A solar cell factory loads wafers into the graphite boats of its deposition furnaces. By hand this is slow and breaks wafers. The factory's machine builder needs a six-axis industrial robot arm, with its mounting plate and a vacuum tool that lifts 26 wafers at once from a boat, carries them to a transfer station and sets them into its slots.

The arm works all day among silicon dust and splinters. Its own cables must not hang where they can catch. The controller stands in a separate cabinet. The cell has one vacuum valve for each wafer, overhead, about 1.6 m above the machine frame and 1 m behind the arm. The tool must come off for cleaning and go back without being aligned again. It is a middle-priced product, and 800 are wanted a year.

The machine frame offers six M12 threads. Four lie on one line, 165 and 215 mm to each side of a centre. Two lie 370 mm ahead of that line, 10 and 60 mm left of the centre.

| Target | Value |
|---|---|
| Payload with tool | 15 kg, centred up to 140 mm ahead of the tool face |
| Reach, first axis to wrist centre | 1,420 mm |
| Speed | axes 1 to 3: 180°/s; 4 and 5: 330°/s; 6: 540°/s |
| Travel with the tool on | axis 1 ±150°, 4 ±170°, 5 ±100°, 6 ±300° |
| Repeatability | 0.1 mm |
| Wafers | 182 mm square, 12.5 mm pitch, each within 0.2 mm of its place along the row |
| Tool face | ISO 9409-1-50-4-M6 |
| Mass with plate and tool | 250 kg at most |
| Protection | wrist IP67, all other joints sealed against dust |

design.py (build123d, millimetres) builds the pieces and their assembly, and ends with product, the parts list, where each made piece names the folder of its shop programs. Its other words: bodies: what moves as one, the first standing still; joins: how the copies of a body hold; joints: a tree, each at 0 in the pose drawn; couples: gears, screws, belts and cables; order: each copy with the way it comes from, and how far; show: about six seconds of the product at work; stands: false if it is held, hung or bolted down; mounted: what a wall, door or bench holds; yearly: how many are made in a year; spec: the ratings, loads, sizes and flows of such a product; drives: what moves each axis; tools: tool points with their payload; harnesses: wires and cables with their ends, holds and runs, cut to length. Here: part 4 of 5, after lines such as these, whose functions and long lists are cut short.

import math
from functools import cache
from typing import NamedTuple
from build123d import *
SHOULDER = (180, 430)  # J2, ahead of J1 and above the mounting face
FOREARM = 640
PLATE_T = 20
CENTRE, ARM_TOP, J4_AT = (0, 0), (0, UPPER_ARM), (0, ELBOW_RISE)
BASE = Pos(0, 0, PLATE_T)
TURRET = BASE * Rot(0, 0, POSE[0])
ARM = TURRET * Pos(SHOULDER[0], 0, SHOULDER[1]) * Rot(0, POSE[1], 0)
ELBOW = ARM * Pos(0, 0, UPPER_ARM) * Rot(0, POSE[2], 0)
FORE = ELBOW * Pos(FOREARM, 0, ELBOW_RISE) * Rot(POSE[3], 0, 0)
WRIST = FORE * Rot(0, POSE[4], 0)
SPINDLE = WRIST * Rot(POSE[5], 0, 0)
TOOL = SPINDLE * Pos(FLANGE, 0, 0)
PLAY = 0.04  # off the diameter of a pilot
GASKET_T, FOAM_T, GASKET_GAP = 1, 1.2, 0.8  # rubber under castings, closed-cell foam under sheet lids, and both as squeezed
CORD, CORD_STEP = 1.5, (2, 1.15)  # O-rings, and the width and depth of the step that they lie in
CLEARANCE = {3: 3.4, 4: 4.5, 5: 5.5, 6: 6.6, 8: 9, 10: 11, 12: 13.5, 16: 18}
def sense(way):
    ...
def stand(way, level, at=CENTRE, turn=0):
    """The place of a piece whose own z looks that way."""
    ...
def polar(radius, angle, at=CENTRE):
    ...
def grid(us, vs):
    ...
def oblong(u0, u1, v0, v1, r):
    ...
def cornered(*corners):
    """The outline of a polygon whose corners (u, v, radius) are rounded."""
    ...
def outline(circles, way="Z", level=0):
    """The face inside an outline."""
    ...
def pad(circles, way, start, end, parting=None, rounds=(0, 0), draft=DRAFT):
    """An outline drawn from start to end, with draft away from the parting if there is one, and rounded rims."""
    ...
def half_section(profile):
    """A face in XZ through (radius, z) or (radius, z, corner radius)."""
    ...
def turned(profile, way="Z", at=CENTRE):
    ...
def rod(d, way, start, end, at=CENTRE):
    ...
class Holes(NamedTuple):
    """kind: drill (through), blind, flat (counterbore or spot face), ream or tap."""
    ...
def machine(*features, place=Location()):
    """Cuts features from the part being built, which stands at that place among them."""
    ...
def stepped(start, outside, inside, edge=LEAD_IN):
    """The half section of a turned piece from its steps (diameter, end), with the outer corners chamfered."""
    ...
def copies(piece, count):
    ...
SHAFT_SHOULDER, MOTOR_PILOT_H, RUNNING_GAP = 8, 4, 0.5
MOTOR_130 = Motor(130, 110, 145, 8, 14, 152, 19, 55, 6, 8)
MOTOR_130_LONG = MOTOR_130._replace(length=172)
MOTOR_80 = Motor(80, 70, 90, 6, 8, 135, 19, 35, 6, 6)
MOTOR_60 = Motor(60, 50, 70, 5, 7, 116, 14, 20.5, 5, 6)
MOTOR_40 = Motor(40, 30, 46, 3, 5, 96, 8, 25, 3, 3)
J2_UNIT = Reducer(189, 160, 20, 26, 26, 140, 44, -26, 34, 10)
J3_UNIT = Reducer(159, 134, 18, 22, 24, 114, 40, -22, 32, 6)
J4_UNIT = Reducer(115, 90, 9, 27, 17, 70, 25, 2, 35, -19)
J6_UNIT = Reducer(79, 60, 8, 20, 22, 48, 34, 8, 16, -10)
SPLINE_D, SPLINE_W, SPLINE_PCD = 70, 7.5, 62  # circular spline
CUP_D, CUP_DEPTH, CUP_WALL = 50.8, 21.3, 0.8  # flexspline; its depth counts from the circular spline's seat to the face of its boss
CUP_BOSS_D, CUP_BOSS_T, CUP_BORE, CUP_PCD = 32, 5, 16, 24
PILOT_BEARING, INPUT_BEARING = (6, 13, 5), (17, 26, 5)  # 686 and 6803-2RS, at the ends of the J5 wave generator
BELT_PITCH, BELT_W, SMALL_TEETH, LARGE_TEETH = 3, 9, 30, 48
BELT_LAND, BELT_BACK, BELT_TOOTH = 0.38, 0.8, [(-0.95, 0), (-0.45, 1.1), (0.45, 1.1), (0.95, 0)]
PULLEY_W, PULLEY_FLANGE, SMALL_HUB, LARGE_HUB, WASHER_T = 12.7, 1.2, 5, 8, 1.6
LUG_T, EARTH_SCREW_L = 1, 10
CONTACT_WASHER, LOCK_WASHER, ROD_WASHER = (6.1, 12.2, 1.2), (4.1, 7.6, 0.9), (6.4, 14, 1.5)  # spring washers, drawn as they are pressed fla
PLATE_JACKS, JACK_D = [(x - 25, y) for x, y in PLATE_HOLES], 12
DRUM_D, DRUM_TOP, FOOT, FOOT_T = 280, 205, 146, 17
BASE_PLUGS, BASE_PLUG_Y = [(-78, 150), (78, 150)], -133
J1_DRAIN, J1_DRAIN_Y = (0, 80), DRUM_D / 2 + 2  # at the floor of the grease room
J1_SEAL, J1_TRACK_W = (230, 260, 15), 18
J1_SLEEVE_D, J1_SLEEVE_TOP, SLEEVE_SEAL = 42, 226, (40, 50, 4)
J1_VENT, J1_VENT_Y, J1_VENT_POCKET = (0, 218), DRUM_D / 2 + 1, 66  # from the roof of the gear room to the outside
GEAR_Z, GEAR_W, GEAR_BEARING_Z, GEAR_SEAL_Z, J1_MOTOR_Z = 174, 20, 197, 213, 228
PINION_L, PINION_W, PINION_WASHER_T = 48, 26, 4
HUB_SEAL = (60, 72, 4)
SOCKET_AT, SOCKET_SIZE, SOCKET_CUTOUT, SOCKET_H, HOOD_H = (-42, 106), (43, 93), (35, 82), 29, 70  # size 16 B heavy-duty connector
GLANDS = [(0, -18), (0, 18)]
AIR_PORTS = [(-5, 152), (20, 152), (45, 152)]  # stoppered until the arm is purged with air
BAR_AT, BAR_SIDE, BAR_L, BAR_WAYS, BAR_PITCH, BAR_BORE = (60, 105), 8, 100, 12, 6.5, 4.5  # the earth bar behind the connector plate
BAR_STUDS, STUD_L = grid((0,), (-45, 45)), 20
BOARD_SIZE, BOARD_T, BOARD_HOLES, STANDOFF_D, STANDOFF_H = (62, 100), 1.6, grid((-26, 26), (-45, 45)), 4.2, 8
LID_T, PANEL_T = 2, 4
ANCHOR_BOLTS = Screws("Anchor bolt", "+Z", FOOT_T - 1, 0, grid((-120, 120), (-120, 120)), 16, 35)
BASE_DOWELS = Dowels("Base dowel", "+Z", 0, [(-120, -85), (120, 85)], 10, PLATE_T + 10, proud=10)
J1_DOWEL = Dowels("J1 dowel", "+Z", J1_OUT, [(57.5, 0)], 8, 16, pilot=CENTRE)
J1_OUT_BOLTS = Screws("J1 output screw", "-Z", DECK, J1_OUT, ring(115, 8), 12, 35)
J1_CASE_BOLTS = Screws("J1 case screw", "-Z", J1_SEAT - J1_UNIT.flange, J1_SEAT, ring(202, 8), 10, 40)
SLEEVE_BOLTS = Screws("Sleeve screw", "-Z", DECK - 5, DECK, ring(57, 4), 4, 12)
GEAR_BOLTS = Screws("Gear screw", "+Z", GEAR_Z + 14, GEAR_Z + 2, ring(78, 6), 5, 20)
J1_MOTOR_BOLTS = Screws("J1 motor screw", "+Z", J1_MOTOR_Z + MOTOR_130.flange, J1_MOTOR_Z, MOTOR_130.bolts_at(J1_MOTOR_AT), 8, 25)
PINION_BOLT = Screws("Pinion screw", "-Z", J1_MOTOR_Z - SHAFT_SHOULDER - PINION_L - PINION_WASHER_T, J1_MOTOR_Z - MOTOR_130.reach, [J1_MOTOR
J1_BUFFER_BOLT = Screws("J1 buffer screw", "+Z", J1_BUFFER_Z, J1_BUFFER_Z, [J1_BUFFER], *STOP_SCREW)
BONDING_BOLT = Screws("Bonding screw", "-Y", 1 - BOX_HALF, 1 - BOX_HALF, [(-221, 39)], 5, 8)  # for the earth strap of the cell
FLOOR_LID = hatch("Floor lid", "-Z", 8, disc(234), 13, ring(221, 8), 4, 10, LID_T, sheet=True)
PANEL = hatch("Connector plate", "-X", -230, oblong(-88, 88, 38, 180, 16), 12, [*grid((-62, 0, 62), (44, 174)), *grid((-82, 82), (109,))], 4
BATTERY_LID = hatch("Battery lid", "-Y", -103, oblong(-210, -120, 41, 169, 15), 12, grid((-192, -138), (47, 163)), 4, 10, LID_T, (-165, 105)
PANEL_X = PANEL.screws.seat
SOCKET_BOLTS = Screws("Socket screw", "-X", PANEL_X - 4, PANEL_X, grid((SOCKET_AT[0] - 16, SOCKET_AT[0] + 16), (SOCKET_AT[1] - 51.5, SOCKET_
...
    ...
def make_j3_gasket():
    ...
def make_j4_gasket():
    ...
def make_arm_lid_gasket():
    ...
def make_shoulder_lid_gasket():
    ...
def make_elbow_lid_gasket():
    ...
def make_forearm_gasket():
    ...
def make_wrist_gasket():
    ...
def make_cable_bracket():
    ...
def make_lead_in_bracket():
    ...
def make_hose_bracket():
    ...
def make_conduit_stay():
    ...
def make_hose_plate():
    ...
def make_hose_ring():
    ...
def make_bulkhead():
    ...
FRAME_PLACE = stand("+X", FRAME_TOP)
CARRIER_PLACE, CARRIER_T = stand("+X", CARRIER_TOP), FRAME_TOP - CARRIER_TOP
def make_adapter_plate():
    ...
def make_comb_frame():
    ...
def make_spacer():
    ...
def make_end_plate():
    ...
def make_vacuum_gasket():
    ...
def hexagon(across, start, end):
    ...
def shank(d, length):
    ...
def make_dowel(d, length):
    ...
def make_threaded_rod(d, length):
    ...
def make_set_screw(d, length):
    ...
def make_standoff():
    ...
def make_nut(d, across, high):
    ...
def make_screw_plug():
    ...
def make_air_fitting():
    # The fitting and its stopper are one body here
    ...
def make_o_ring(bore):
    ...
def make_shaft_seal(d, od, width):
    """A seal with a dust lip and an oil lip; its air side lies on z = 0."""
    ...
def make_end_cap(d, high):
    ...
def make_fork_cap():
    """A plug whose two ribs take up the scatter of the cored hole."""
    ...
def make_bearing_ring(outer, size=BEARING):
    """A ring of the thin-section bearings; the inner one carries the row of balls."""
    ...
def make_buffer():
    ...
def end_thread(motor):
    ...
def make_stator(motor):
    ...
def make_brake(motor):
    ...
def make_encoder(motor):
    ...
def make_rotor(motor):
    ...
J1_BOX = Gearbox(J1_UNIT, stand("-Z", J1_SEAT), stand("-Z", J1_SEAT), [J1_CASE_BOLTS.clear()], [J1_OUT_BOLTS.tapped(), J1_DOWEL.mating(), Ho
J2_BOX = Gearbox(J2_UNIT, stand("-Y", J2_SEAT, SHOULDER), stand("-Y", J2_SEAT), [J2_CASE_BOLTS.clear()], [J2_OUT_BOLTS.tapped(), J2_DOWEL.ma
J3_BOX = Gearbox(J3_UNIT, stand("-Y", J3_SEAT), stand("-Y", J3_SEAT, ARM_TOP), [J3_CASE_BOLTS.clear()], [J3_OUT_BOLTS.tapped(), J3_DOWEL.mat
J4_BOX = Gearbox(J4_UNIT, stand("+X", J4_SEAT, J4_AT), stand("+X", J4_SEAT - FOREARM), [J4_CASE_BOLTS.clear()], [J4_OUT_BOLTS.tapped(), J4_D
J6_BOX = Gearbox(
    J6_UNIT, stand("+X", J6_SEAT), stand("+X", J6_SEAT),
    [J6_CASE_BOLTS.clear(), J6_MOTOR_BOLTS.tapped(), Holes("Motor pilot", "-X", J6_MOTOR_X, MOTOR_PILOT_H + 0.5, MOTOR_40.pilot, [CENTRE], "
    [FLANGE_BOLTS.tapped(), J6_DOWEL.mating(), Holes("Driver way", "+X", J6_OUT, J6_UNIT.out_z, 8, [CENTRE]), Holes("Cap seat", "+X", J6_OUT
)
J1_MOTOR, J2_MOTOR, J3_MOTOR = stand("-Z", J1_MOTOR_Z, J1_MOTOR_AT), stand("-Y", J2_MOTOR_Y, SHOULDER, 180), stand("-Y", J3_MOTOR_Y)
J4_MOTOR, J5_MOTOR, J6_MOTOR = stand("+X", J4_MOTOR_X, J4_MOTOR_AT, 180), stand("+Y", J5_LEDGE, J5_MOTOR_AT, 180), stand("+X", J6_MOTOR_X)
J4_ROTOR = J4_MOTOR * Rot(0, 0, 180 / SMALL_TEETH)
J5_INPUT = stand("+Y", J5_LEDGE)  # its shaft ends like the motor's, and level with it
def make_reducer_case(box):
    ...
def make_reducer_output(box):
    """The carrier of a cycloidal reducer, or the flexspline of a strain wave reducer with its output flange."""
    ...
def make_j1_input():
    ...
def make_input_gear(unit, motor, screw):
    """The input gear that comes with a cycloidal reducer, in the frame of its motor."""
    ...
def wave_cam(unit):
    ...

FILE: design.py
def make_j4_wave_generator():
    back = J4_INPUT_X - J4_SEAT
    with BuildPart() as generator:
        add([wave_cam(J4_UNIT), rod(J4_UNIT.shaft, "Z", back, J4_UNIT.floor - 1), rod(J4_INPUT_D - PLAY, "Z", back, -J4_UNIT.depth - RUNNING_GAP)])
        add(rod(J4_BORE, "Z", back, J4_UNIT.floor), mode=Mode.SUBTRACT)
        machine(J4_INPUT_BOLTS.tapped(), place=J4_BOX.case)
    return generator.part


CIRCULAR_SPLINE = along_j5(SPLINE_Y, [(SPLINE_D - PLAY / 2, J5_CAP_Y)], [(CUP_D + 0.2, J5_CAP_Y)], [SPLINE_BOLTS.clear()])
CUP_MOUTH = J5_CAP_Y - 0.5
FLEXSPLINE = along_j5(
    J5_OUT,
    [(CUP_BOSS_D, CUP_BOLTS.seat - CUP_WALL), (CUP_D, CUP_MOUTH)],
    [(CUP_BORE, CUP_BOLTS.seat), (CUP_D - 2 * CUP_WALL, CUP_MOUTH)],
    [CUP_BOLTS.clear()],
)


J5_PULLEY_SEAT, J5_KEY_L = SHAFT_SHOULDER + SMALL_HUB, 7
J5_END_PLAY = 0.2  # of the wave generator between its two bearings, each of which holds it one way


def make_j5_key():
    with BuildPart() as key:
        with Locations((MOTOR_60.key_top, 0, MOTOR_60.reach)):
            Box(MOTOR_60.key, MOTOR_60.key - PLAY / 2, J5_KEY_L, align=(Align.MAX, Align.CENTER, Align.MAX))
    return key.part


def make_j5_wave_generator():
    # The cam is one with its shaft, and dished round the boss of the input cap; its flexible bearing is not drawn
    cam, dish, pilot, seat, end = CUP_D / 2 - CUP_WALL - 0.05, INPUT_BEARING_Y - 1, PILOT_SEAT.mouth + J5_END_PLAY, J5_LEDGE + J5_PULLEY_SEAT, J5_LEDGE + MOTOR_60.reach
    steps = [
        (PILOT_BEARING[0] / 2, PILOT_BEARING_Y, pilot), (4, pilot, pilot + 2), (6, pilot + 2, SPLINE_Y), (cam, SPLINE_Y, CUP_MOUTH), (J5_CAP_BOSS / 2 + 1, CUP_MOUTH, dish),
        (10, dish, INPUT_BEARING_Y), (INPUT_BEARING[0] / 2, INPUT_BEARING_Y, seat), ((MOTOR_60.shaft - PLAY / 2) / 2, seat, end), (0, end, PILOT_BEARING_Y),
    ]
    with BuildPart() as generator:
        revolve(half_section([(r, y - J5_LEDGE) for r, *ends in steps for y in ends]), Axis.Z)
        add(make_j5_key(), mode=Mode.SUBTRACT)
        machine(end_thread(MOTOR_60))
    return generator.part


def make_j6_wave_generator():
    start, end = SHAFT_SHOULDER - J6_UNIT.depth, J6_UNIT.floor - RUNNING_GAP
    with BuildPart() as generator:
        add([wave_cam(J6_UNIT), rod(J6_UNIT.shaft, "Z", start, end)])
        add(keyed_bore(MOTOR_40, start, J6_INPUT_BOLT.face - J6_SEAT + RUNNING_GAP), mode=Mode.SUBTRACT)
        machine(J6_INPUT_BOLT.clear(), place=J6_BOX.case)
    return generator.part


# ---------------------------------------------------------------- HTD 3M belts and pulleys
def pitch_radius(teeth):
    return teeth * BELT_PITCH / (2 * math.pi)


def pulley(teeth, hub_d, hub):
    tips = pitch_radius(teeth) - BELT_LAND
    with BuildPart() as wheel:
        with BuildSketch(Plane.XY.offset(hub)):
            Circle(tips)
            with PolarLocations(tips, teeth):
                SlotOverall(2.6, 2, mode=Mode.SUBTRACT)
        extrude(amount=PULLEY_W)
        add([rod(hub_d, "Z", 0, hub + PULLEY_W), *(rod(round(2 * tips + 4), "Z", z, z + PULLEY_FLANGE) for z in (hub, hub + PULLEY_W - PULLEY_FLANGE))])
    return wheel.part


@cache
def make_small_pulley(hub=SMALL_HUB):
    floor = hub + PULLEY_W - SMALL_HUB
    with BuildPart() as wheel:
        add(pulley(SMALL_TEETH, 22, hub))
        add([*keyed_bore(MOTOR_60, 0, floor), rod(21, "Z", floor, hub + PULLEY_W)], mode=Mode.SUBTRACT)
    return wheel.part


# The key drives the large pulley; its set screws only keep it against the shaft's shoulder.
SET_SCREW_HOLES = [Holes("Set screw", way, J4_JOURNAL / 2 + 4, 4.5, 4, [(0, LARGE_HUB / 2)], "tap") for way in ("+X", "+Y")]


def make_large_pulley():
    with BuildPart() as wheel:
        add(pulley(LARGE_TEETH, J4_JOURNAL + 8, LARGE_HUB))
        Hole(J4_JOURNAL / 2)
        add(pad(oblong(J4_KEYWAY.floor - J4_KEY_W - 0.3, 0, -J4_KEY_W / 2, J4_KEY_W / 2, 0), "Z", 0, LARGE_HUB + PULLEY_W), mode=Mode.SUBTRACT)
        machine(*SET_SCREW_HOLES)
    return wheel.part

def make_j4_key():
    with BuildPart() as key:
        with BuildSketch():
            SlotOverall(J4_KEY_L, J4_KEY_W)
        extrude(amount=J4_KEY_W)
        chamfer(key.faces().sort_by(Axis.Z)[0].edges() + key.faces().sort_by(Axis.Z)[-1].edges(), 0.2)
    return key.part


def make_belt(teeth, driven, centres):
    """The driven pulley turns about z, and the motor's about x = centres."""
    r1, r2 = pitch_radius(driven), pitch_radius(SMALL_TEETH)
    lean = math.asin((r1 - r2) / centres)
    wrap, run, length = r1 * (math.pi / 2 + lean), centres * math.cos(lean), teeth * BELT_PITCH

    def inside(s, depth):
        side, s = (1, s % length) if s % length < length / 2 else (-1, -s % length)
        if s > wrap + run:
            x, y = polar(r2 - depth, math.degrees((length / 2 - s) / r2), (centres, 0))
        else:
            x, y = polar(max(0, s - wrap), -math.degrees(lean), polar(r1 - depth, 180 - math.degrees(min(s, wrap) / r1)))
        return x, side * y

    with BuildPart() as belt:
        with BuildSketch():
            add(outline([(0, 0, r1 + BELT_BACK), (centres, 0, r2 + BELT_BACK)]))
            Polygon(*[inside(k * BELT_PITCH + s, BELT_LAND + depth) for k in range(teeth) for s, depth in BELT_TOOTH][::-1], align=None, mode=Mode.SUBTRACT)
        extrude(amount=BELT_W / 2, both=True)
    return belt.part


# ---------------------------------------------------------------- connector
SOCKET = stand("-X", PANEL_X, SOCKET_AT)
INSERT = centred(SOCKET_CUTOUT[0] - 1, SOCKET_CUTOUT[1] - 4, 3)
INSERT_BACK, INSERT_FRONT, PLUG_BACK = -6, SOCKET_H + 8, SOCKET_H + 20
GLAND_H, MAINS_CABLE_D = 27, 16


def make_socket_housing():
    width, length = SOCKET_SIZE
    with BuildPart() as housing:
        add([pad(centred(width, length + 20, 4), "Z", 0, 4), pad(centred(width, length, 6), "Z", 4, SOCKET_H)])
        add(pad(INSERT, "Z", 0, SOCKET_H), mode=Mode.SUBTRACT)
        for side in (-1, 1):  # the locking lever's cheeks and grip
            add(pad([(0, 18, 6), (0, 38, 5), (-28, 24, 4)], "Y", side * length / 2, side * (length / 2 + 1.2)))
        add(rod(7, "Y", -length / 2, length / 2, (-28, 24)))
        machine(SOCKET_BOLTS.clear(), place=SOCKET)
    return housing.part


def make_socket_insert():
    with BuildPart() as insert:
        add(pad(INSERT, "Z", INSERT_BACK, INSERT_FRONT))
    return insert.part


BAR_WAY_YS = [BAR_PITCH * (k - (BAR_WAYS - 1) / 2) for k in range(BAR_WAYS)]


def make_earth_bar():
    # The bar and the clamping screw of each way are one body here
    with BuildPart() as bar:
        Box(BAR_SIDE, BAR_L, BAR_SIDE, align=(Align.CENTER, Align.CENTER, Align.MIN))
        add([turned([(0, BAR_SIDE), (2, BAR_SIDE), (2, BAR_SIDE + 2), (2.8, BAR_SIDE + 2), (2.8, BAR_SIDE + 4.5), (0, BAR_SIDE + 4.5)], "Z", (0, y)) for y in BAR_WAY_YS])
        add(pad(centred(1, BAR_L, 0), "Z", BAR_SIDE + 3.3, BAR_SIDE + 4.5), mode=Mode.SUBTRACT)
        add([rod(BAR_BORE, "X", -BAR_SIDE, BAR_SIDE, (y, BAR_SIDE / 2)) for y in BAR_WAY_YS], mode=Mode.SUBTRACT)
        add([rod(CLEARANCE[4], "Z", 0, BAR_SIDE, at) for at in BAR_STUDS], mode=Mode.SUBTRACT)
    return bar.part


GLAND_THREADS = Holes("Gland", "+Z", SOCKET_H + HOOD_H, 9, 25, GLANDS, "tap", 1.5)


def make_hood():
    width, length = SOCKET_SIZE
    with BuildPart() as hood:
        loft([outline(centred(width, across, 6), "Z", SOCKET_H + z) for across, z in ((length, 0), (length, 16), (length - 18, HOOD_H))], ruled=True)
        add(pad(INSERT, "Z", SOCKET_H, INSERT_FRONT), mode=Mode.SUBTRACT)
        add(pad(centred(width - 9, length - 26, 3), "Z", PLUG_BACK, SOCKET_H + HOOD_H - 9), mode=Mode.SUBTRACT)
        machine(GLAND_THREADS)
    return hood.part


@cache
def make_gland():
    with BuildPart() as gland:
        revolve(half_section([*shank(25, 8), (12.5, GLAND_H, 4), (0, GLAND_H)]), Axis.Z)
        add([hexagon(29, 0, 6.5), hexagon(29, 12, 21)])
        Hole(MAINS_CABLE_D / 2)
    return gland.part


# ---------------------------------------------------------------- vacuum parts
TUBE_D, TUBE_BORE, FITTING_RISE, FITTING_REACH = 4, 2.5, 14.5, 14
FITTING_MOUTH = stand("+X", FITTING_REACH, (0, FITTING_RISE))
UNION_ENDS = (-BULKHEAD_T - 9, 12)


@cache
def make_tube_fitting():
    with BuildPart() as fitting:
        revolve(half_section([*shank(5, 4), (3, 0), (3, FITTING_RISE), (0, FITTING_RISE)]), Axis.Z)
        add([hexagon(7, 0, 3.5), FITTING_MOUTH * turned([(0, -19), (4.1, -19, 1.5), (4.1, -3), (3, -3), (3, -1.5), (3.9, -1.5), (3.9, 0), (0, 0)])])
        add([rod(TUBE_BORE, "Z", -4, FITTING_RISE), FITTING_MOUTH * turned([(0, -16), (1.5, -16), (1.5, -11), (TUBE_D / 2, -11), (TUBE_D / 2, 0), (0, 0)])], mode=Mode.SUBTRACT)
    return fitting.part


@cache
def make_union():
    back, front = UNION_ENDS
    with BuildPart() as union:
        revolve(half_section(stepped(back, [(6.5, back + 3), (UNION_THREAD, front - 3), (6.5, front)], [(TUBE_D, back + 12), (TUBE_BORE, front - 12), (TUBE_D, front)], 0.3)), Axis.Z)
        add(hexagon(10, 0, 4) - rod(6.5, "Z", 0, 4))
    return union.part


CONDUIT_CLAMP = stand("+Z", STAY_TOP, (CLAMP_X, 0))


def make_conduit_clamp():
    with BuildPart() as clamp:
        add(pad([(-STAY_HALF, 0, 0), (STAY_HALF, 0, 0), (0, CLAMP_RISE, CONDUIT_D / 2 + 7)], "X", -15, 15))
        add(rod(CONDUIT_D, "X", -15, 15, (0, CLAMP_RISE)), mode=Mode.SUBTRACT)
        machine(CLAMP_BOLTS.tapped(), place=CONDUIT_CLAMP)
    return clamp.part


def make_hose_clip():
    # The two halves of the clamp are one body here
    length, width, high = HOSE_CLIP_SIZE
    with BuildPart() as clamp:
        add(pad(centred(length, width, 4), "Z", 0, high))
        add(pad(centred(length, width, 4), "Z", high / 2 - 0.4, high / 2 + 0.4), mode=Mode.SUBTRACT)
        add(pad(centred(length - 3, width - 3, 4), "Z", 0, high))
        add(rod(HOSE_BUNDLE_D, "Y", -width, width, (0, high / 2)), mode=Mode.SUBTRACT)
        machine(HOSE_CLIP_BOLTS.sunk(high / 2), HOSE_CLIP_BOLTS.clear(), place=HOSE_CLIP)
    return clamp.part


@cache
def make_blade():
    """A forked ceramic suction blade: sealed channels lead from the port in its neck to a pocket on each tine."""
    port, forks, pockets = (VACUUM_DEPTH, VACUUM_Y), grid((CHANNEL_FORK,), (VACUUM_Y, -VACUUM_Y)), grid((100,), (-56, 56))
    half = [(0, -52, 0), (55, -52, 0), (85, -70, 0), (205, -70, 10), (205, -42, 10), (90, -42, 25)]
    with BuildPart() as blade:
        add(pad(cornered(*half, *[(x, -y, r) for x, y, r in reversed(half)]), "Z", 0, BLADE_T))
        add([rod(4, "Z", 0, 1.2, port), *(rod(6.2, "Z", 0, BLADE_T, at) for at in TIE_RODS)], mode=Mode.SUBTRACT)
        for start, end in ((port, forks[0]), forks, *zip(forks, pockets)):
            add(pad([(*start, CHANNEL_W / 2), (*end, CHANNEL_W / 2)], "Z", 0.8, 1.6), mode=Mode.SUBTRACT)
        for x, y in pockets:
            add([rod(3, "Z", 1.2, BLADE_T, (x, y)), pad([(x, y, 3), (x + 85, y, 3)], "Z", BLADE_T - 0.3, BLADE_T)], mode=Mode.SUBTRACT)
    return blade.part


def make_wafer_batch():
    """The work: a wafer on each blade."""
    with BuildPart() as wafers:
        with BuildSketch(*(Plane.XY.offset(z + BLADE_PITCH) for z in SLOTS)):
            Rectangle(WAFER, WAFER)
            chamfer(vertices(), 7.5)
        extrude(amount=WAFER_T)
    return wafers.part


# ---------------------------------------------------------------- assembly
BELT_LINE = SHAFT_SHOULDER + SMALL_HUB + PULLEY_W / 2
ON_SHOULDER, ON_PULLEY = Pos(0, 0, SHAFT_SHOULDER), Pos(0, 0, SHAFT_SHOULDER + PULLEY_W)
MOTORS = [(TURRET * J1_MOTOR, MOTOR_130), (TURRET * J2_MOTOR, MOTOR_130_LONG), (ELBOW * J3_MOTOR, MOTOR_80), (ELBOW * J4_MOTOR, MOTOR_60), (FORE * J5_MOTOR, MOTOR_60), (WRIST * J6_MOTOR, MOTOR_40)]
PULLEY_SHAFTS = [ELBOW * J4_ROTOR, FORE * J5_MOTOR, FORE * J5_INPUT]
CLIPS = [(BASE, BASE_CLIP), (ARM, ARM_CLIP), (FORE, FORE_CLIP), (FORE, CHEEK_CLIP)]
EARTH_POINTS = {"base earth": (BASE, BASE_EARTH), "arm earth": (ARM, ARM_EARTH), "shoulder earth": (TURRET, SHOULDER_EARTH), "elbow earth": (ELBOW, ELBOW_EARTH)}
BUFFERS = [(BASE, J1_BUFFER_BOLT), (ARM, J2_BUFFER_BOLT), (ELBOW, J3_BUFFER_BOLT)]
HUB_SEALS = [
    TURRET * stand("-Z", GEAR_SEAL_Z + HUB_SEAL[2]),
    ARM * SHOULDER_HUB_COVER.place * Pos(0, 0, 1),
    ARM * ELBOW_HUB_COVER.place * Pos(0, 0, 1),
]
PLUGS = [
    *(BASE * stand("-Y", BASE_PLUG_Y, at) for at in BASE_PLUGS),
    ARM * stand("+X", ARM_PLUG_X, ARM_PLUG),
    TURRET * stand("+Y", J1_VENT_Y, J1_VENT),
    BASE * stand("+Y", J1_DRAIN_Y, J1_DRAIN),
]
TAPER_PLUGS = [*(TURRET * place for place in J2_PORTS), ELBOW * J3_PORT]
BOARD = BASE * stand("+Y", BOARD_Y, BATTERY_LID.at)
EARTH_BAR = BASE * stand("+X", PANEL_X + PANEL_T, BAR_AT)
ZERO_PLATES = [FORE, *(ARM * seat.carry for seat in ARM_ZERO_SEATS)]
BULKHEAD_PLACE = ELBOW * stand("+X", STAY_X)
UNION_PLACES = [BULKHEAD_PLACE * Pos(*at, BULKHEAD_T) for at in UNIONS]
FITTINGS = [TOOL * stand("-X", FRAME_TOP, (y, z), max(-40, min(40, 0.6 * (z - math.copysign(FAN_Z, z))))) for y, z in VACUUM_PORTS]
PACK = TOOL * Pos(FRAME_LOW, 0, 0)

if __name__ == "__main__":
    assembly = Compound(children=[
        Location() * make_mounting_plate(),  # Mounting plate-1
        *[BASE * Pos(*at, 0) * make_set_screw(JACK_D, PLATE_T) for at in PLATE_JACKS],  # Jack screw
        *BASE_DOWELS.on(BASE),  # Base dowel
        *ANCHOR_BOLTS.on(BASE),  # Anchor bolt
        BASE * make_base(),  # Base-1
        *BONDING_BOLT.on(BASE),  # Bonding screw
        BASE * FLOOR_LID.gasket * make_floor_gasket(),  # Floor gasket-1
        BASE * FLOOR_LID.place() * make_floor_lid(),  # Floor lid-1
        *FLOOR_LID.screws.on(BASE),  # Floor lid screw
        BASE * PANEL.gasket * make_connector_gasket(),  # Connector gasket-1
        BASE * PANEL.place() * make_connector_plate(),  # Connector plate-1
        *PANEL.screws.on(BASE),  # Connector plate screw
        *[EARTH_BAR * Pos(*at, -PANEL_T) * make_dowel(4, STUD_L) for at in BAR_STUDS],  # Earth stud
        EARTH_BAR * make_earth_bar(),  # Earth bar-1
        *[EARTH_BAR * Pos(*at, BAR_SIDE) * plain_ring(*LOCK_WASHER) for at in BAR_STUDS],  # Lock washer
        *[EARTH_BAR * Pos(*at, BAR_SIDE + LOCK_WASHER[2]) * make_nut(4, 7, 3.2) for at in BAR_STUDS],  # Earth nut
        BASE * SOCKET * make_socket_housing(),  # Socket housing-1
        BASE * SOCKET * make_socket_insert(),  # Socket insert-1
        *SOCKET_BOLTS.on(BASE),  # Socket screw
        BASE * SOCKET * make_hood(),  # Hood-1
        *[BASE * SOCKET * Pos(*at, SOCKET_H + HOOD_H) * make_gland() for at in GLANDS],  # Cable gland
        BASE * BATTERY_LID.gasket * make_battery_gasket(),  # Battery gasket-1
        BASE * BATTERY_LID.place() * make_battery_lid(),  # Battery lid-1
        *BATTERY_LID.screws.on(BASE),  # Battery lid screw
        *[BOARD * Pos(*at, -STANDOFF_H) * make_standoff() for at in BOARD_HOLES],  # Standoff
        BOARD * make_battery_board(),  # Battery board-1
        *BOARD_BOLTS.on(BASE),  # Board screw
        BASE * J1_SLEEVE.place * make_j1_sleeve(),  # J1 sleeve-1
        BASE * SLEEVE_PILOT.o_ring(),  # Sleeve O-ring-1
        *SLEEVE_BOLTS.on(BASE),  # Sleeve screw
        BASE * stand("-Z", DRUM_TOP) * make_shaft_seal(*J1_SEAL),  # J1 seal-1
        BASE * J1_BOX.output * make_reducer_output(J1_BOX),  # J1 reducer output-1
        *J1_OUT_BOLTS.on(BASE),  # J1 output screw
        *J1_DOWEL.on(BASE),  # J1 dowel
        TURRET * make_turret(),  # Turret-1
        TURRET * J1_TRACK.place * make_j1_seal_track(),  # J1 seal track-1
        TURRET * J1_BOX.case * make_reducer_case(J1_BOX),  # J1 reducer case-1
        *J1_BOX.bearings(TURRET),  # J1 main bearing
        TURRET * J1_BOX.case * make_j1_input(),  # J1 reducer input-1
        *J1_CASE_BOLTS.on(TURRET),  # J1 case screw
        TURRET * J1_PILOT.o_ring(),  # J1 case O-ring-1
        TURRET * CENTRE_GEAR.place * make_centre_gear(),  # Centre gear-1
        TURRET * stand("-Z", GEAR_Z + GEAR_L) * make_shaft_seal(*SLEEVE_SEAL),  # Sleeve seal-1
        *GEAR_BOLTS.on(TURRET),  # Gear screw
        TURRET * stand("+Z", GEAR_BEARING_Z) * make_bearing_ring(True),  # Bearing outer ring-1
        TURRET * stand("+Z", GEAR_BEARING_Z) * make_bearing_ring(False),  # Bearing inner ring-1
        TURRET * PINION.place * make_pinion(),  # Pinion-1
        TURRET * PINION.place * Pos(0, 0, -PINION_WASHER_T) * plain_ring(8.4, 23, PINION_WASHER_T),  # Pinion washer-1
        *PINION_BOLT.on(TURRET),  # Pinion screw
        TURRET * J1_MOTOR * make_stator(MOTOR_130),  # Waist motor stator-1
        TURRET * J1_MOTOR * make_brake(MOTOR_130),  # Waist motor brake-1
        TURRET * J1_MOTOR * make_encoder(MOTOR_130),  # Waist motor encoder-1
        TURRET * J1_MOTOR * make_rotor(MOTOR_130),  # Waist motor rotor-1
        TURRET * J2_MOTOR * make_stator(MOTOR_130_LONG),  # Shoulder motor stator-1
        TURRET * J2_MOTOR * make_brake(MOTOR_130_LONG),  # Shoulder motor brake-1
        TURRET * J2_MOTOR * make_encoder(MOTOR_130_LONG),  # Shoulder motor encoder-1
        TURRET * J2_MOTOR * make_rotor(MOTOR_130_LONG),  # Shoulder motor rotor-1
        *[TURRET * pilot.o_ring() for pilot in (J1_MOTOR_PILOT, J2_MOTOR_PILOT)],  # Main motor O-ring
        *J1_MOTOR_BOLTS.on(TURRET),  # J1 motor screw
        TURRET * J1_BRACKET * make_cable_bracket(),  # Cable bracket-1
        *J1_BRACKET_BOLTS.on(TURRET),  # J1 bracket screw
        TURRET * J1_HATCH.gasket * make_j1_gasket(),  # J1 gasket-1
        TURRET * J1_HATCH.place() * make_j1_cover(),  # J1 cover-1
        *J1_HATCH.screws.on(TURRET),  # J1 cover screw
        TURRET * J2_BOX.case * make_reducer_case(J2_BOX),  # J2 reducer case-1
        *J2_BOX.bearings(TURRET),  # J2 main bearing
        TURRET * J2_MOTOR * make_input_gear(J2_UNIT, MOTOR_130, J2_INPUT_BOLT),  # J2 reducer input-1
        *J2_INPUT_BOLT.on(TURRET),  # J2 input screw
        *J2_CASE_BOLTS.on(TURRET),  # J2 case screw
        TURRET * J2_PILOT.o_ring(),  # J2 case O-ring-1
        TURRET * stand("+Y", BARREL_END, SHOULDER) * make_shaft_seal(*J2_SEAL),  # J2 seal-1
        *J2_MOTOR_BOLTS.on(TURRET),  # J2 motor screw
        TURRET * J2_HATCH.gasket * make_j2_gasket(),  # J2 gasket-1
        TURRET * J2_HATCH.place() * make_j2_cover(),  # J2 cover-1
        *J2_HATCH.screws.on(TURRET),  # J2 cover screw
        TURRET * make_shoulder_bridge(),  # Shoulder bridge-1
        TURRET * Pos(SHOULDER[0], SHOULDER_SNOUT, SHOULDER[1]) * SNOUT_TRACK.place * make_snout_seal_track(),  # Snout seal track-1
        *SHOULDER_PORT.dowels.on(TURRET),  # Shoulder bridge dowel
        *SHOULDER_PORT.screws.on(TURRET),  # Shoulder bridge screw
        TURRET * SHOULDER_LID.gasket * make_shoulder_lid_gasket(),  # Shoulder lid gasket-1
        TURRET * SHOULDER_LID.place() * make_shoulder_lid(),  # Shoulder lid-1
        *SHOULDER_LID.screws.on(TURRET),  # Shoulder lid screw
        ARM * make_upper_arm(),  # Upper arm-1
        ARM * J2_TRACK.place * make_j2_seal_track(),  # J2 seal track-1
        ARM * J3_TRACK.place * make_j3_seal_track(),  # J3 seal track-1
        ARM * stand("-Y", J2_WEB) * make_j2_thrust_ring(),  # J2 thrust ring-1

        ARM * stand("-Y", J3_WEB, ARM_TOP) * make_j3_thrust_ring(),  # J3 thrust ring-1
        ARM * ARM_LID.gasket * make_arm_lid_gasket(),  # Arm lid gasket-1
        ARM * ARM_LID.place() * make_arm_lid(),  # Arm lid-1
        *ARM_LID.screws.on(ARM),  # Arm lid screw
        ARM * J2_BOX.output * make_reducer_output(J2_BOX),  # J2 reducer output-1
        *J2_OUT_BOLTS.on(ARM),  # J2 output screw
        *J2_DOWEL.on(ARM),  # J2 dowel
        ARM * J3_BOX.output * make_reducer_output(J3_BOX),  # J3 reducer output-1
        *J3_OUT_BOLTS.on(ARM),  # J3 output screw
        *J3_DOWEL.on(ARM),  # J3 dowel
        *[ARM * stand("+Y", face, at) * make_end_cap(*GREASE_CAP) for face, at in GREASE_CAPS],  # Grease cap
        ARM * SHOULDER_HUB_COVER.place * make_shoulder_hub_cover(),  # Shoulder hub cover-1
        ARM * SHOULDER_HUB_PILOT.o_ring(),  # Shoulder hub O-ring-1
        *SHOULDER_HUB_BOLTS.on(ARM),  # Shoulder hub screw
        ARM * ELBOW_HUB_COVER.place * make_elbow_hub_cover(),  # Elbow hub cover-1
        ARM * ELBOW_HUB_PILOT.o_ring(),  # Elbow hub O-ring-1
        *ELBOW_HUB_BOLTS.on(ARM),  # Elbow hub screw
        ELBOW * make_elbow_housing(),  # Elbow housing-1
        ELBOW * J3_BOX.case * make_reducer_case(J3_BOX),  # J3 reducer case-1
        *J3_BOX.bearings(ELBOW),  # J3 main bearing
        ELBOW * J3_MOTOR * make_input_gear(J3_UNIT, MOTOR_80, J3_INPUT_BOLT),  # J3 reducer input-1
        *J3_INPUT_BOLT.on(ELBOW),  # J3 input screw
        *J3_CASE_BOLTS.on(ELBOW),  # J3 case screw
        ELBOW * J3_PILOT.o_ring(),  # J3 case O-ring-1
        ELBOW * stand("+Y", ELBOW_END) * make_shaft_seal(*J3_SEAL),  # J3 seal-1
        ELBOW * J3_MOTOR * make_stator(MOTOR_80),  # Elbow motor stator-1
        ELBOW * J3_MOTOR * make_brake(MOTOR_80),  # Elbow motor brake-1
        ELBOW * J3_MOTOR * make_encoder(MOTOR_80),  # Elbow motor encoder-1
        ELBOW * J3_MOTOR * make_rotor(MOTOR_80),  # Elbow motor rotor-1
        ELBOW * J3_MOTOR_PILOT.o_ring(),  # Elbow motor O-ring-1
        *J3_MOTOR_BOLTS.on(ELBOW),  # J3 motor screw
        ELBOW * J3_HATCH.gasket * make_j3_gasket(),  # J3 gasket-1
        ELBOW * J3_HATCH.place() * make_j3_cover(),  # J3 cover-1
        *J3_HATCH.screws.on(ELBOW),  # J3 cover screw
        ELBOW * make_elbow_bridge(),  # Elbow bridge-1
        ELBOW * Pos(0, ELBOW_SNOUT, 0) * SNOUT_TRACK.place * make_snout_seal_track(),  # Snout seal track-2
        *ELBOW_PORT.dowels.on(ELBOW),  # Elbow bridge dowel
        *ELBOW_PORT.screws.on(ELBOW),  # Elbow bridge screw
        ELBOW * ELBOW_LID.gasket * make_elbow_lid_gasket(),  # Elbow lid gasket-1
        ELBOW * ELBOW_LID.place() * make_elbow_lid(),  # Elbow lid-1
        *ELBOW_LID.screws.on(ELBOW),  # Elbow lid screw
        ELBOW * J4_BOX.case * make_reducer_case(J4_BOX),  # J4 reducer case-1
        *J4_BOX.bearings(ELBOW),  # J4 main bearing
        ELBOW * J4_BOX.case * make_j4_wave_generator(),  # J4 reducer input-1
        *J4_CASE_BOLTS.on(ELBOW),  # J4 case screw
        ELBOW * J4_PILOT.o_ring(),  # J4 case O-ring-1
        ELBOW * stand("+X", NOSE_BEARING_X, J4_AT) * make_bearing_ring(True, NOSE_BEARING),  # Nose bearing outer ring-1
        FORE * stand("+X", NOSE_BEARING_X - FOREARM) * make_bearing_ring(False, NOSE_BEARING),  # Nose bearing inner ring-1
        ELBOW * stand("-X", NOSE_X, J4_AT) * make_shaft_seal(*J4_SEAL),  # J4 seal-1
        ELBOW * J4_SHAFT.place * make_j4_input_shaft(),  # J4 input shaft-1
        *J4_INPUT_BOLTS.on(ELBOW),  # J4 input screw
        ELBOW * J4_KEYWAY.middle * make_j4_key(),  # J4 key-1
        ELBOW * J4_SHAFT.place * make_large_pulley(),  # Large pulley-1
        *[ELBOW * J4_SHAFT.place * stand(hole.way, hole.top - PLAY / 2, hole.points[0]) * make_set_screw(4, 4) for hole in SET_SCREW_HOLES],  # Set screw
        ELBOW * stand("+X", J4_MOTOR_X + BELT_LINE, J4_AT) * make_belt(J4_BELT_TEETH, LARGE_TEETH, J4_CENTRES),  # J4 belt-1
        *[place * make_stator(motor) for place, motor in MOTORS[3:5]],  # Wrist motor stator
        *[place * make_brake(motor) for place, motor in MOTORS[3:5]],  # Wrist motor brake
        *[place * make_encoder(motor) for place, motor in MOTORS[3:5]],  # Wrist motor encoder
        *[place * make_rotor(MOTOR_60) for place in PULLEY_SHAFTS[:2]],  # Wrist motor rotor
        *[place * ON_SHOULDER * make_small_pulley() for place in PULLEY_SHAFTS[:2]],  # Small pulley
        FORE * J5_INPUT * ON_SHOULDER * Pos(0, 0, SMALL_HUB) * make_small_pulley(0),  # Hubless pulley-1
        *[place * ON_PULLEY * plain_ring(6.4, 18, WASHER_T) for place in PULLEY_SHAFTS],  # Pulley washer
        *J4_PULLEY_BOLT.on(ELBOW),  # J4 pulley screw
        *[place * make_motor_plate() for place, _ in MOTORS[3:5]],  # Motor plate
        *J4_MOTOR_BOLTS.on(ELBOW),  # J4 motor screw
        *J4_SLIDE_BOLTS.on(ELBOW),  # J4 plate screw
        ELBOW * J4_BRACKET * make_cable_bracket(),  # Cable bracket-2
        *J4_BRACKET_BOLTS.on(ELBOW),  # J4 bracket screw
        ELBOW * LEAD_PLACE * make_lead_in_bracket(),  # Lead-in bracket-1
        *LEAD_BOLTS.on(ELBOW),  # Lead-in screw
        ELBOW * J4_HATCH.gasket * make_j4_gasket(),  # J4 gasket-1
        ELBOW * J4_HATCH.place() * make_j4_cover(),  # J4 cover-1
        *J4_HATCH.screws.on(ELBOW),  # J4 cover screw
        ELBOW * stand("+Z", ELBOW_PAD_Z, (RISER_X, 0), 180) * make_hose_bracket(),  # Hose bracket-1
        *HOSE_FOOT_BOLTS.on(ELBOW),  # Hose bracket screw
        BULKHEAD_PLACE * make_bulkhead(),  # Bulkhead-1
        *[place * make_union() for place in UNION_PLACES],  # Union
        ELBOW * stand("-Z", STAY_TOP, (STAY_X, 0), 180) * make_conduit_stay(),  # Conduit stay-1
        *STAY_BOLTS.on(ELBOW),  # Stay screw
        ELBOW * CONDUIT_CLAMP * make_conduit_clamp(),  # Conduit clamp-1
        *CLAMP_BOLTS.on(ELBOW),  # Conduit clamp screw
        FORE * make_forearm(),  # Forearm-1
        *[link * ZERO_PLATE_PLACE * make_zero_plate() for link in ZERO_PLATES],  # Zero plate
        *[screw for link in ZERO_PLATES for screw in ZERO_PLATE_BOLTS.on(link)],  # Zero plate screw
        FORE * J4_BOX.output * make_reducer_output(J4_BOX),  # J4 reducer output-1
        FORE * FOREARM_HUB.place * make_forearm_hub(),  # Forearm hub-1
        *HUB_BOLTS.on(FORE),  # Forearm hub screw
        *J4_OUT_BOLTS.on(FORE),  # J4 output screw
        *J4_DOWEL.on(FORE),  # J4 dowel
        FORE * J4_SLEEVE.place * make_j4_sleeve(),  # J4 sleeve-1
        *J4_SLEEVE_BOLTS.on(FORE),  # J4 sleeve screw
        FORE * stand("-X", -FORK_DEPTH) * make_fork_cap(),  # Fork cap-1
        FORE * J5_HOUSING.place * make_j5_housing(),  # J5 housing-1
        FORE * CIRCULAR_SPLINE.place * turned_piece(CIRCULAR_SPLINE),  # J5 reducer case-1
        FORE * J5_INPUT * make_j5_wave_generator(),  # J5 reducer input-1
        FORE * J5_INPUT * make_j5_key(),  # J5 key-1
        FORE * J5_CAP.place * make_j5_input_cap(),  # J5 input cap-1
        *SPLINE_BOLTS.on(FORE),  # J5 spline screw
        FORE * stand("+Y", INPUT_BEARING_Y) * make_bearing_ring(True, INPUT_BEARING),  # Input bearing outer ring-1
        FORE * stand("+Y", INPUT_BEARING_Y) * make_bearing_ring(False, INPUT_BEARING),  # Input bearing inner ring-1
        WRIST * stand("+Y", PILOT_BEARING_Y + J5_END_PLAY) * make_bearing_ring(True, PILOT_BEARING),  # Pilot bearing outer ring-1
        FORE * stand("+Y", PILOT_BEARING_Y + J5_END_PLAY) * make_bearing_ring(False, PILOT_BEARING),  # Pilot bearing inner ring-1
        *J5_CASE_BOLTS.on(FORE),  # J5 case screw
        FORE * J5_PILOT.o_ring(),  # J5 case O-ring-1
        *J5_MOTOR_BOLTS.on(FORE),  # J5 motor screw
        *J5_SLIDE_BOLTS.on(FORE),  # J5 plate screw
        *J5_PULLEY_BOLTS.on(FORE),  # J5 pulley screw
        FORE * stand("+Y", J5_LEDGE + BELT_LINE, turn=180) * make_belt(J5_BELT_TEETH, SMALL_TEETH, J5_CENTRES),  # J5 belt-1
        FORE * stand("+Y", -CHEEK) * make_bearing_ring(True),  # Bearing outer ring-2
        WRIST * stand("+Y", -CHEEK) * make_bearing_ring(False),  # Bearing inner ring-2
        WRIST * stand("+Y", J5_BEARING_Y) * make_bearing_ring(True),  # Bearing outer ring-3
        FORE * stand("+Y", J5_BEARING_Y) * make_bearing_ring(False),  # Bearing inner ring-3
        FORE * stand("-Y", -CHEEK) * make_bearing_keeper(),  # Bearing keeper-1
        *KEEPER_BOLTS.on(FORE),  # Keeper screw
        FORE * stand("-Y", -FORK_HALF - 0.5) * make_shaft_seal(*TRUNNION_SEAL),  # Trunnion seal-1
        *[FORE * side.gasket * make_forearm_gasket() for side in (LEFT_HATCH, RIGHT_HATCH)],  # Forearm gasket
        *[FORE * side.place() * make_forearm_cover() for side in (LEFT_HATCH, RIGHT_HATCH)],  # Forearm cover
        *LEFT_HATCH.screws.on(FORE),  # Left cover screw
        *RIGHT_HATCH.screws.on(FORE),  # Right cover screw
        WRIST * make_wrist_body(),  # Wrist body-1
        WRIST * FLEXSPLINE.place * turned_piece(FLEXSPLINE),  # J5 reducer output-1
        *CUP_BOLTS.on(WRIST),  # J5 cup screw
        WRIST * J5_HUB.place * make_j5_hub(),  # J5 hub-1
        *J5_OUT_BOLTS.on(WRIST),  # J5 output screw
        *J5_DOWELS.on(WRIST),  # J5 dowel
        WRIST * stand("-Y", WRIST_HALF) * make_shaft_seal(*J5_SEAL),  # J5 seal-1
        WRIST * TRUNNION.place * make_trunnion(),  # Trunnion-1
        *TRUNNION_BOLTS.on(WRIST),  # Trunnion screw
        WRIST * TRUNNION_TRACK.place * make_trunnion_seal_track(),  # Trunnion seal track-1
        WRIST * TRUNNION_LINER.place * make_trunnion_liner(),  # Trunnion liner-1
        WRIST * WRIST_HATCH.gasket * make_wrist_gasket(),  # Wrist gasket-1
        WRIST * WRIST_HATCH.place() * make_wrist_cap(),  # Wrist cap-1
        *WRIST_HATCH.screws.on(WRIST),  # Wrist cap screw
        WRIST * J6_MOTOR * make_stator(MOTOR_40),  # Flange motor stator-1
        WRIST * J6_MOTOR * make_brake(MOTOR_40),  # Flange motor brake-1
        WRIST * J6_MOTOR * make_encoder(MOTOR_40),  # Flange motor encoder-1
        WRIST * J6_MOTOR * make_rotor(MOTOR_40),  # Flange motor rotor-1
        *J6_MOTOR_BOLTS.on(WRIST),  # J6 motor screw
        WRIST * J6_BOX.case * make_reducer_case(J6_BOX),  # J6 reducer case-1
        *J6_BOX.bearings(WRIST),  # J6 main bearing
        WRIST * J6_BOX.case * make_j6_wave_generator(),  # J6 reducer input-1
        *J6_INPUT_BOLT.on(WRIST),  # J6 input screw
        WRIST * J6_PILOT.o_ring(),  # J6 case O-ring-1
        WRIST * COLLAR_MOUTH.o_ring(),  # Collar O-ring-1
        WRIST * COLLAR.place * make_wrist_collar(),  # Wrist collar-1
        *J6_CASE_BOLTS.on(WRIST),  # J6 case screw
        WRIST * stand("-X", J6_SEAT + COLLAR_L) * make_shaft_seal(*J6_SEAL),  # J6 seal-1
        SPINDLE * J6_BOX.output * make_reducer_output(J6_BOX),  # J6 reducer output-1
        SPINDLE * stand("-X", J6_OUT) * make_end_cap(*J6_CAP),  # J6 cap-1

        SPINDLE * TOOL_FLANGE.place * make_tool_flange(),  # Tool flange-1
        *FLANGE_BOLTS.on(SPINDLE),  # Flange screw
        *J6_DOWEL.on(SPINDLE),  # J6 dowel
        *[place * make_shaft_seal(*HUB_SEAL) for place in HUB_SEALS],  # Hub seal
        *[place * make_screw_plug() for place in PLUGS],  # Screw plug
        *[place * make_set_screw(TAPER_PORT.d, TAPER_PLUG_L) for place in TAPER_PLUGS],  # Taper plug
        *[BASE * stand("-X", PANEL_X, at) * make_air_fitting() for at in AIR_PORTS],  # Air fitting
        *[link * stand(bolt.way, bolt.face, bolt.points[0]) * make_buffer() for link, bolt in BUFFERS],  # Buffer
        *[bolt.on(link)[0] for link, bolt in BUFFERS],  # Buffer screw
        BASE_CLIP.on(BASE),  # Base clip-1
        ARM_CLIP.on(ARM),  # Arm clip-1
        FORE_CLIP.on(FORE),  # Forearm clip-1
        CHEEK_CLIP.on(FORE),  # Cheek clip-1
        WRIST_CLIP.on(WRIST),  # Wrist clip-1
        *WRIST_CLIP_BOLT.on(WRIST),  # Wrist clip screw
        FORE * stand("+Y", HOSE_PLATE_Y) * make_hose_plate(),  # Hose plate-1
        *HOSE_PLATE_BOLTS.on(FORE),  # Hose plate screw
        FORE * HOSE_CLIP * make_hose_clip(),  # Hose clip-1
        *HOSE_CLIP_BOLTS.on(FORE),  # Hose clip screw
        LOOP_CLIP.on(FORE),  # Loop clip-1
        *LOOP_CLIP_BOLT.on(FORE),  # Loop clip screw
        WRIST * RING_PLACE * make_hose_ring(),  # Hose ring-1
        *RING_BOLT.on(WRIST),  # Hose ring screw
        FORE * stand("-Y", -HOSE_PLATE_Y, LOOP_CLIP.at) * plain_ring(*CLIP_SPACER),  # Clip spacer-1
        *[clip.on(WRIST) for clip in STRAND_CLIPS.values()],  # Strand clip
        *STRAND_CLIP_BOLT.on(WRIST),  # Strand clip screw
        *[clip.screw.on(link)[0] for link, clip in CLIPS],  # Clip screw
        *[lug.screw.on(link)[0] for link, lug in EARTH_POINTS.values()],  # Earth screw
        *[link * lug.place * Pos(0, 0, LUG_T) * plain_ring(*CONTACT_WASHER) for link, lug in EARTH_POINTS.values()],  # Contact washer
        *TOOL_DOWEL.on(TOOL),  # Tool dowel
        TOOL * ADAPTER.place * make_adapter(),  # Adapter-1
        *ADAPTER_BOLTS.on(TOOL),  # Adapter screw
        *NECK_BOLTS.on(TOOL),  # Neck screw
        *ADAPTER_DOWELS.on(TOOL),  # Adapter dowel
        TOOL * CARRIER_PLACE * make_adapter_plate(),  # Adapter plate-1
        *FRAME_DOWELS.on(TOOL),  # Frame dowel
        *PACK_DOWEL.on(TOOL),  # Pack dowel
        TOOL * FRAME_PLACE * make_comb_frame(),  # Comb frame-1
        *FRAME_BOLTS.on(TOOL),  # Frame screw
        *[place * make_tube_fitting() for place in FITTINGS],  # Tube fitting
        TOOL * stand("+X", FRAME_LOW - (GASKET_GAP + GASKET_T) / 2) * make_vacuum_gasket(),  # Vacuum gasket-1
        *[PACK * Pos(0, 0, z) * make_spacer() for z in SLOTS],  # Spacer
        *SPACER_BOLTS.on(TOOL),  # Spacer screw
        *[PACK * Pos(VACUUM_DEPTH, VACUUM_Y, z + SPACER_T - CORD_STEP[1] / 2) * make_o_ring(BLADE_O_RING) for z in SLOTS],  # Blade O-ring
        *[PACK * Pos(0, 0, z + SPACER_T) * make_blade() for z in SLOTS],  # Suction blade
        TOOL * Pos(WAFER_X + WAFER / 2, 0, 0) * make_wafer_batch(),  # Wafer batch-1
        *[PACK * Pos(0, 0, z) * make_end_plate() for z in (COMB_HALF, -PACK_END)],  # End plate
        *POINTER_BOLTS.on(PACK * Pos(0, 0, -PACK_END)),  # Pointer screw
        *[PACK * Pos(*at, ROD_L / 2) * make_threaded_rod(6, ROD_L) for at in TIE_RODS],  # Tie rod
        *[PACK * stand(way, sense(way) * PACK_END, at) * plain_ring(*ROD_WASHER) for way in ("+Z", "-Z") for at in TIE_RODS],  # Tie rod washer
        *[PACK * stand(way, sense(way) * (PACK_END + ROD_WASHER[2]), at) * make_nut(6, 10, 5.2) for way in ("+Z", "-Z") for at in TIE_RODS],  # Tie rod nut
    ])


# ---------------------------------------------------------------- bill of materials
def made(material, finish, *names):
    return {name: {"folder": name.lower().replace(" ", "_").replace("-", "_"), "material": material, "finish": finish} for name in names}


def bought(name, material, finish, grams, *threads, **more):
    return {"bought": name, "material": material, "finish": finish, "grams": grams, **({"threads": list(threads)} if threads else {}), **more}


def male(d, pitch, start, end):
    return {"male": True, "d": d, "pitch": pitch, "from": [0, 0, start], "to": [0, 0, end]}


def tapped(holes, place=Location()):
    return [thread for hole in holes if hole.kind == "tap" for thread in hole.threads(place)]


def motor_pieces(name, motor, rating, grams):
    shaft = f"keyed shaft {motor.shaft} x {motor.reach} tapped M{motor.end_thread}" + " (shortened to order)" * (motor is MOTOR_60)
    unit = f"AC servo motor {motor.square} mm, 220 V {rating}, {shaft}, with shaft seal, 24 V brake and 17-bit multi-turn encoder"
    return {
        name + " stator": bought(unit, "steel", "black paint", round(0.58 * grams)),
        name + " brake": bought(unit, "steel", "dark grey paint", round(0.17 * grams)),
        name + " encoder": bought(unit, "PBT-GF30", "black plastic", round(0.03 * grams)),
        name + " rotor": bought(unit, "steel", "steel", round(0.22 * grams), *end_thread(motor).threads()),
    }


def reducer_pieces(axis, box, unit, grams, input_threads=()):
    case, output, shaft, bearing = grams
    return {
        f"{axis} reducer case": bought(unit, "alloy steel 42CrMo4", "blackened steel", case, *tapped(box.case_holes, box.case)),
        f"{axis} reducer output": bought(unit, "alloy steel 42CrMo4", "steel", output, *tapped(box.output_holes, box.output)),
        f"{axis} reducer input": bought(unit, "case-hardening steel 16MnCr5", "ground steel", shaft, *input_threads),
        f"{axis} main bearing": bought(unit, "bearing steel 100Cr6", "ground steel", bearing),
    }


def names(*groups):
    """Copies, from the names of pieces (their first copy), of copies, from lists of them and from screw patterns."""
    listed = []
    for group in groups:
        if isinstance(group, str):
            listed.append(group if group.rpartition("-")[2].isdigit() else group + "-1")
        else:
            listed += names(*getattr(group, "names", group))
    return listed


def motor_case(name, copy=1):
    return [f"{name} motor {part}-{copy}" for part in ("stator", "brake", "encoder")]


def reducer_case(axis):
    return [f"{axis} reducer case", *copies(f"{axis} main bearing", 2 if axis < "J4" else 1)]


ARM_ZERO_SCREWS = [copies(ZERO_PLATE_BOLTS.name, 6)[k : k + 2] for k in (2, 4)]
BODIES = {
    "base": [
        "Mounting plate", "Base", BASE_DOWELS, ANCHOR_BOLTS, FLOOR_LID.screws, PANEL.screws, SOCKET_BOLTS, BATTERY_LID.screws, BOARD_BOLTS, SLEEVE_BOLTS, J1_OUT_BOLTS, J1_DOWEL, BONDING_BOLT,
    ],
    "turret": [
        "Turret", reducer_case("J1"), J1_CASE_BOLTS, "J1 case O-ring", "Bearing outer ring-1", "Hub seal-1", motor_case("Waist"), motor_case("Shoulder"), copies("Main motor O-ring", 2),
        J1_MOTOR_BOLTS, "Cable bracket-1", J1_BRACKET_BOLTS, "J1 gasket", "J1 cover", J1_HATCH.screws, reducer_case("J2"), J2_CASE_BOLTS, "J2 case O-ring", "J2 seal", J2_MOTOR_BOLTS,
        "J2 gasket", "J2 cover", J2_HATCH.screws, "Shoulder bridge", SHOULDER_PORT.dowels, SHOULDER_PORT.screws, "Shoulder lid gasket", "Shoulder lid", SHOULDER_LID.screws,
        copies("Taper plug", 2), "Screw plug-4", "J1 seal track", "Snout seal track-1", "Earth screw-3", "Contact washer-3",
    ],
    "upper arm": [
        "Upper arm", "J2 reducer output", J2_OUT_BOLTS, J2_DOWEL, "J3 reducer output", J3_OUT_BOLTS, J3_DOWEL, copies("Grease cap", 2), "Shoulder hub cover", "Shoulder hub O-ring",
        SHOULDER_HUB_BOLTS, "Elbow hub cover", "Elbow hub O-ring", ELBOW_HUB_BOLTS, "Hub seal-2", "Hub seal-3", "Screw plug-3", "Buffer-2", "Buffer screw-2",
        "J2 seal track", "J3 seal track", "J2 thrust ring", "J3 thrust ring", "Arm lid gasket", "Arm lid", ARM_LID.screws, "Arm clip", "Clip screw-2", "Earth screw-2",
        "Contact washer-2", "Zero plate-2", "Zero plate-3", ARM_ZERO_SCREWS,
    ],
    "elbow": [
        "Elbow housing", reducer_case("J3"), J3_CASE_BOLTS, "J3 case O-ring", "J3 seal", motor_case("Elbow"), "Elbow motor O-ring", J3_MOTOR_BOLTS, "J3 gasket", "J3 cover", J3_HATCH.screws,
        "Elbow bridge", ELBOW_PORT.dowels, ELBOW_PORT.screws, "Elbow lid gasket", "Elbow lid", ELBOW_LID.screws, reducer_case("J4"), J4_CASE_BOLTS, "J4 case O-ring", "J4 seal", "J4 belt",
        motor_case("Wrist"), "Motor plate-1", J4_MOTOR_BOLTS, J4_SLIDE_BOLTS, "Cable bracket-2", J4_BRACKET_BOLTS, "J4 gasket", "J4 cover", J4_HATCH.screws, "Hose bracket", HOSE_FOOT_BOLTS,
        "Bulkhead", copies("Union", BLADES), "Conduit stay", STAY_BOLTS, "Conduit clamp", CLAMP_BOLTS, "Taper plug-3", "Buffer-3", "Buffer screw-3",
        "Snout seal track-2", "Nose bearing outer ring", "Earth screw-4", "Contact washer-4", "Lead-in bracket", LEAD_BOLTS,
    ],
    "forearm": [
        "Forearm", "J4 reducer output", "Forearm hub", HUB_BOLTS, J4_OUT_BOLTS, J4_DOWEL, "J4 sleeve", J4_SLEEVE_BOLTS, "Fork cap", "J5 reducer case", J5_CASE_BOLTS, "J5 case O-ring", motor_case("Wrist", 2),
        "Motor plate-2", J5_MOTOR_BOLTS, J5_SLIDE_BOLTS, "J5 belt", "Bearing outer ring-2", "Trunnion seal", copies("Forearm gasket", 2), copies("Forearm cover", 2), LEFT_HATCH.screws,
        RIGHT_HATCH.screws, "Forearm clip", "Cheek clip", "Clip screw-3", "Clip screw-4", "Hose plate", HOSE_PLATE_BOLTS, "Hose clip", HOSE_CLIP_BOLTS, "Clip spacer", "Loop clip", LOOP_CLIP_BOLT,
        "Nose bearing inner ring", "Zero plate", ZERO_PLATE_BOLTS, "J5 housing", "J5 input cap", SPLINE_BOLTS, "Input bearing outer ring", "Bearing inner ring-3", "Bearing keeper", KEEPER_BOLTS,
    ],
    "wrist": [
        "Wrist body", "J5 reducer output", J5_OUT_BOLTS, J5_DOWELS, "J5 seal", "Bearing inner ring-2", "Trunnion", TRUNNION_BOLTS, "Wrist gasket", "Wrist cap", WRIST_HATCH.screws,
        motor_case("Flange"), J6_MOTOR_BOLTS, reducer_case("J6"), "J6 case O-ring", "Collar O-ring", "Wrist collar", J6_CASE_BOLTS, "J6 seal",
        "J5 hub", CUP_BOLTS, "Pilot bearing outer ring", "Bearing outer ring-3", "Trunnion seal track", "Trunnion liner", "Wrist clip", WRIST_CLIP_BOLT,
        "Hose ring", RING_BOLT, copies("Strand clip", 2), STRAND_CLIP_BOLT,
    ],
    "flange": [
        "Tool flange", "J6 reducer output", FLANGE_BOLTS, J6_DOWEL, "J6 cap", TOOL_DOWEL, "Adapter", ADAPTER_DOWELS, "Adapter plate", ADAPTER_BOLTS, NECK_BOLTS,
        "Comb frame", FRAME_BOLTS, FRAME_DOWELS, PACK_DOWEL, SPACER_BOLTS, "Vacuum gasket", copies("End plate", 2), POINTER_BOLTS, copies("Tie rod", 2), copies("Tie rod washer", 4),
        copies("Tie rod nut", 4), *(copies(piece, BLADES) for piece in ("Tube fitting", "Spacer", "Blade O-ring", "Suction blade")), "Wafer batch",
    ],
    "J1 input": ["Centre gear", "Sleeve seal", "J1 reducer input", GEAR_BOLTS, "Bearing inner ring-1"],
    "J1 rotor": ["Waist motor rotor", "Pinion", "Pinion washer", PINION_BOLT],
    "J2 rotor": ["Shoulder motor rotor", "J2 reducer input", J2_INPUT_BOLT],
    "J3 rotor": ["Elbow motor rotor", "J3 reducer input", J3_INPUT_BOLT],
    "J4 input": ["J4 reducer input", "J4 input shaft", J4_INPUT_BOLTS, "J4 key", "Large pulley", copies("Set screw", 2)],
    "J4 rotor": ["Wrist motor rotor-1", "Small pulley-1", "Pulley washer-1", J4_PULLEY_BOLT],
    "J5 input": ["J5 reducer input", "Input bearing inner ring", "Pilot bearing inner ring", "J5 key", "Hubless pulley", "Pulley washer-3", "J5 pulley screw-2"],
    "J5 rotor": ["Wrist motor rotor-2", "Small pulley-2", "Pulley washer-2", "J5 pulley screw-1"],
    "J6 rotor": ["Flange motor rotor", "J6 reducer input", J6_INPUT_BOLT],
}
PATTERNS = [J5_PULLEY_BOLTS, *(group for body in BODIES.values() for group in body)]
SEALS = {"J1 seal": J1_SEAL, "J2 seal": J2_SEAL, "J3 seal": J3_SEAL, "J4 seal": J4_SEAL, "J5 seal": J5_SEAL, "J6 seal": J6_SEAL, "Hub seal": HUB_SEAL, "Sleeve seal": SLEEVE_SEAL, "Trunnion seal": TRUNNION_SEAL}
O_RINGS = {
    "J1 case": J1_PILOT, "J2 case": J2_PILOT, "J3 case": J3_PILOT, "J4 case": J4_PILOT, "J5 case": J5_PILOT, "J6 case": J6_PILOT,
    "Main motor": J1_MOTOR_PILOT, "Elbow motor": J3_MOTOR_PILOT, "Shoulder hub": SHOULDER_HUB_PILOT, "Elbow hub": ELBOW_HUB_PILOT, "Sleeve": SLEEVE_PILOT, "Collar": COLLAR_MOUTH,
}
WHITE = "#eeeeea paint"
CONNECTOR = "modular heavy-duty connector size 16 B, three modules of 3 x 40 A + 4 x 10 A, one of 36 x 4 A, PE, bulkhead housing with lever and two-entry hood"
BALL_BEARING = "deep groove ball bearing 6812-2RS, 60 x 78 x 10"
SUPPORT_BEARING = "deep groove ball bearing 6819-2RS, 95 x 120 x 13"

J5_GEAR_SET = "strain wave component set size 20, long cup, high torque, 80:1, 44 N m (96 peak), wave generator on its shaft to order"

PIECES = {
    **made("ductile iron", WHITE, "Base", "Turret"),
    **made("aluminium A356", WHITE, "Upper arm", "Elbow housing", "Forearm", "Wrist body", "Shoulder bridge", "Elbow bridge", "J1 cover", "J2 cover", "J3 cover", "J4 cover", "Forearm cover", "Wrist cap"),
    **made("mild steel S235", "#8c2f2f paint", "Mounting plate"),
    **made("mild steel S235", "#55575a paint", "Hose bracket", "Conduit stay"),
    **made("mild steel S235", "zinc steel", "Motor plate"),
    **made("mild steel S235", WHITE, "Connector plate"),
    **made("steel DC01", WHITE, "Floor lid", "Battery lid", "Shoulder lid", "Arm lid", "Elbow lid"),
    **made("mild steel S235", "black paint", "Hose ring"),
    **made("wear steel 450 HB", "blackened steel", "J2 thrust ring", "J3 thrust ring"),
    **made("steel DC01", "zinc steel", "Cable bracket", "Lead-in bracket", "Bearing keeper"),
    **made("case-hardening steel 16MnCr5", "ground steel", "Centre gear", "Pinion"),
    **made("steel C45", "steel", "J4 input shaft", "J5 hub", "J5 input cap"),
    **made("stainless steel 420", "ground steel", "J1 seal track", "J2 seal track", "J3 seal track", "Snout seal track", "Forearm hub", "J1 sleeve", "Trunnion", "Trunnion seal track", "J5 housing", "Tool flange"),
    **made("acetal (POM)", "white plastic", "J4 sleeve", "Trunnion liner"),
    **made("stainless steel 304", "stainless steel", "Zero plate"),
    **made("aluminium 6061-T6", WHITE, "Shoulder hub cover", "Elbow hub cover"),
    **made("aluminium 6061-T6", "aluminium", "Adapter", "Adapter plate", "Bulkhead", "Hose plate"),
    **made("aluminium 6061-T6", "black anodised", "Wrist collar", "Comb frame", "Spacer", "End plate"),
    **made("FR4", "green plastic", "Battery board"),
    **made("rubber NBR", "black rubber", *(name + " gasket" for name in ("J1", "J2", "J3", "J4", "Forearm", "Wrist", "Vacuum"))),
    **made("foam", "black rubber", *(name + " gasket" for name in ("Floor", "Connector", "Battery", "Shoulder lid", "Arm lid", "Elbow lid"))),
    **motor_pieces("Waist motor", MOTOR_130, "2 kW 6.4 N m", 7500),
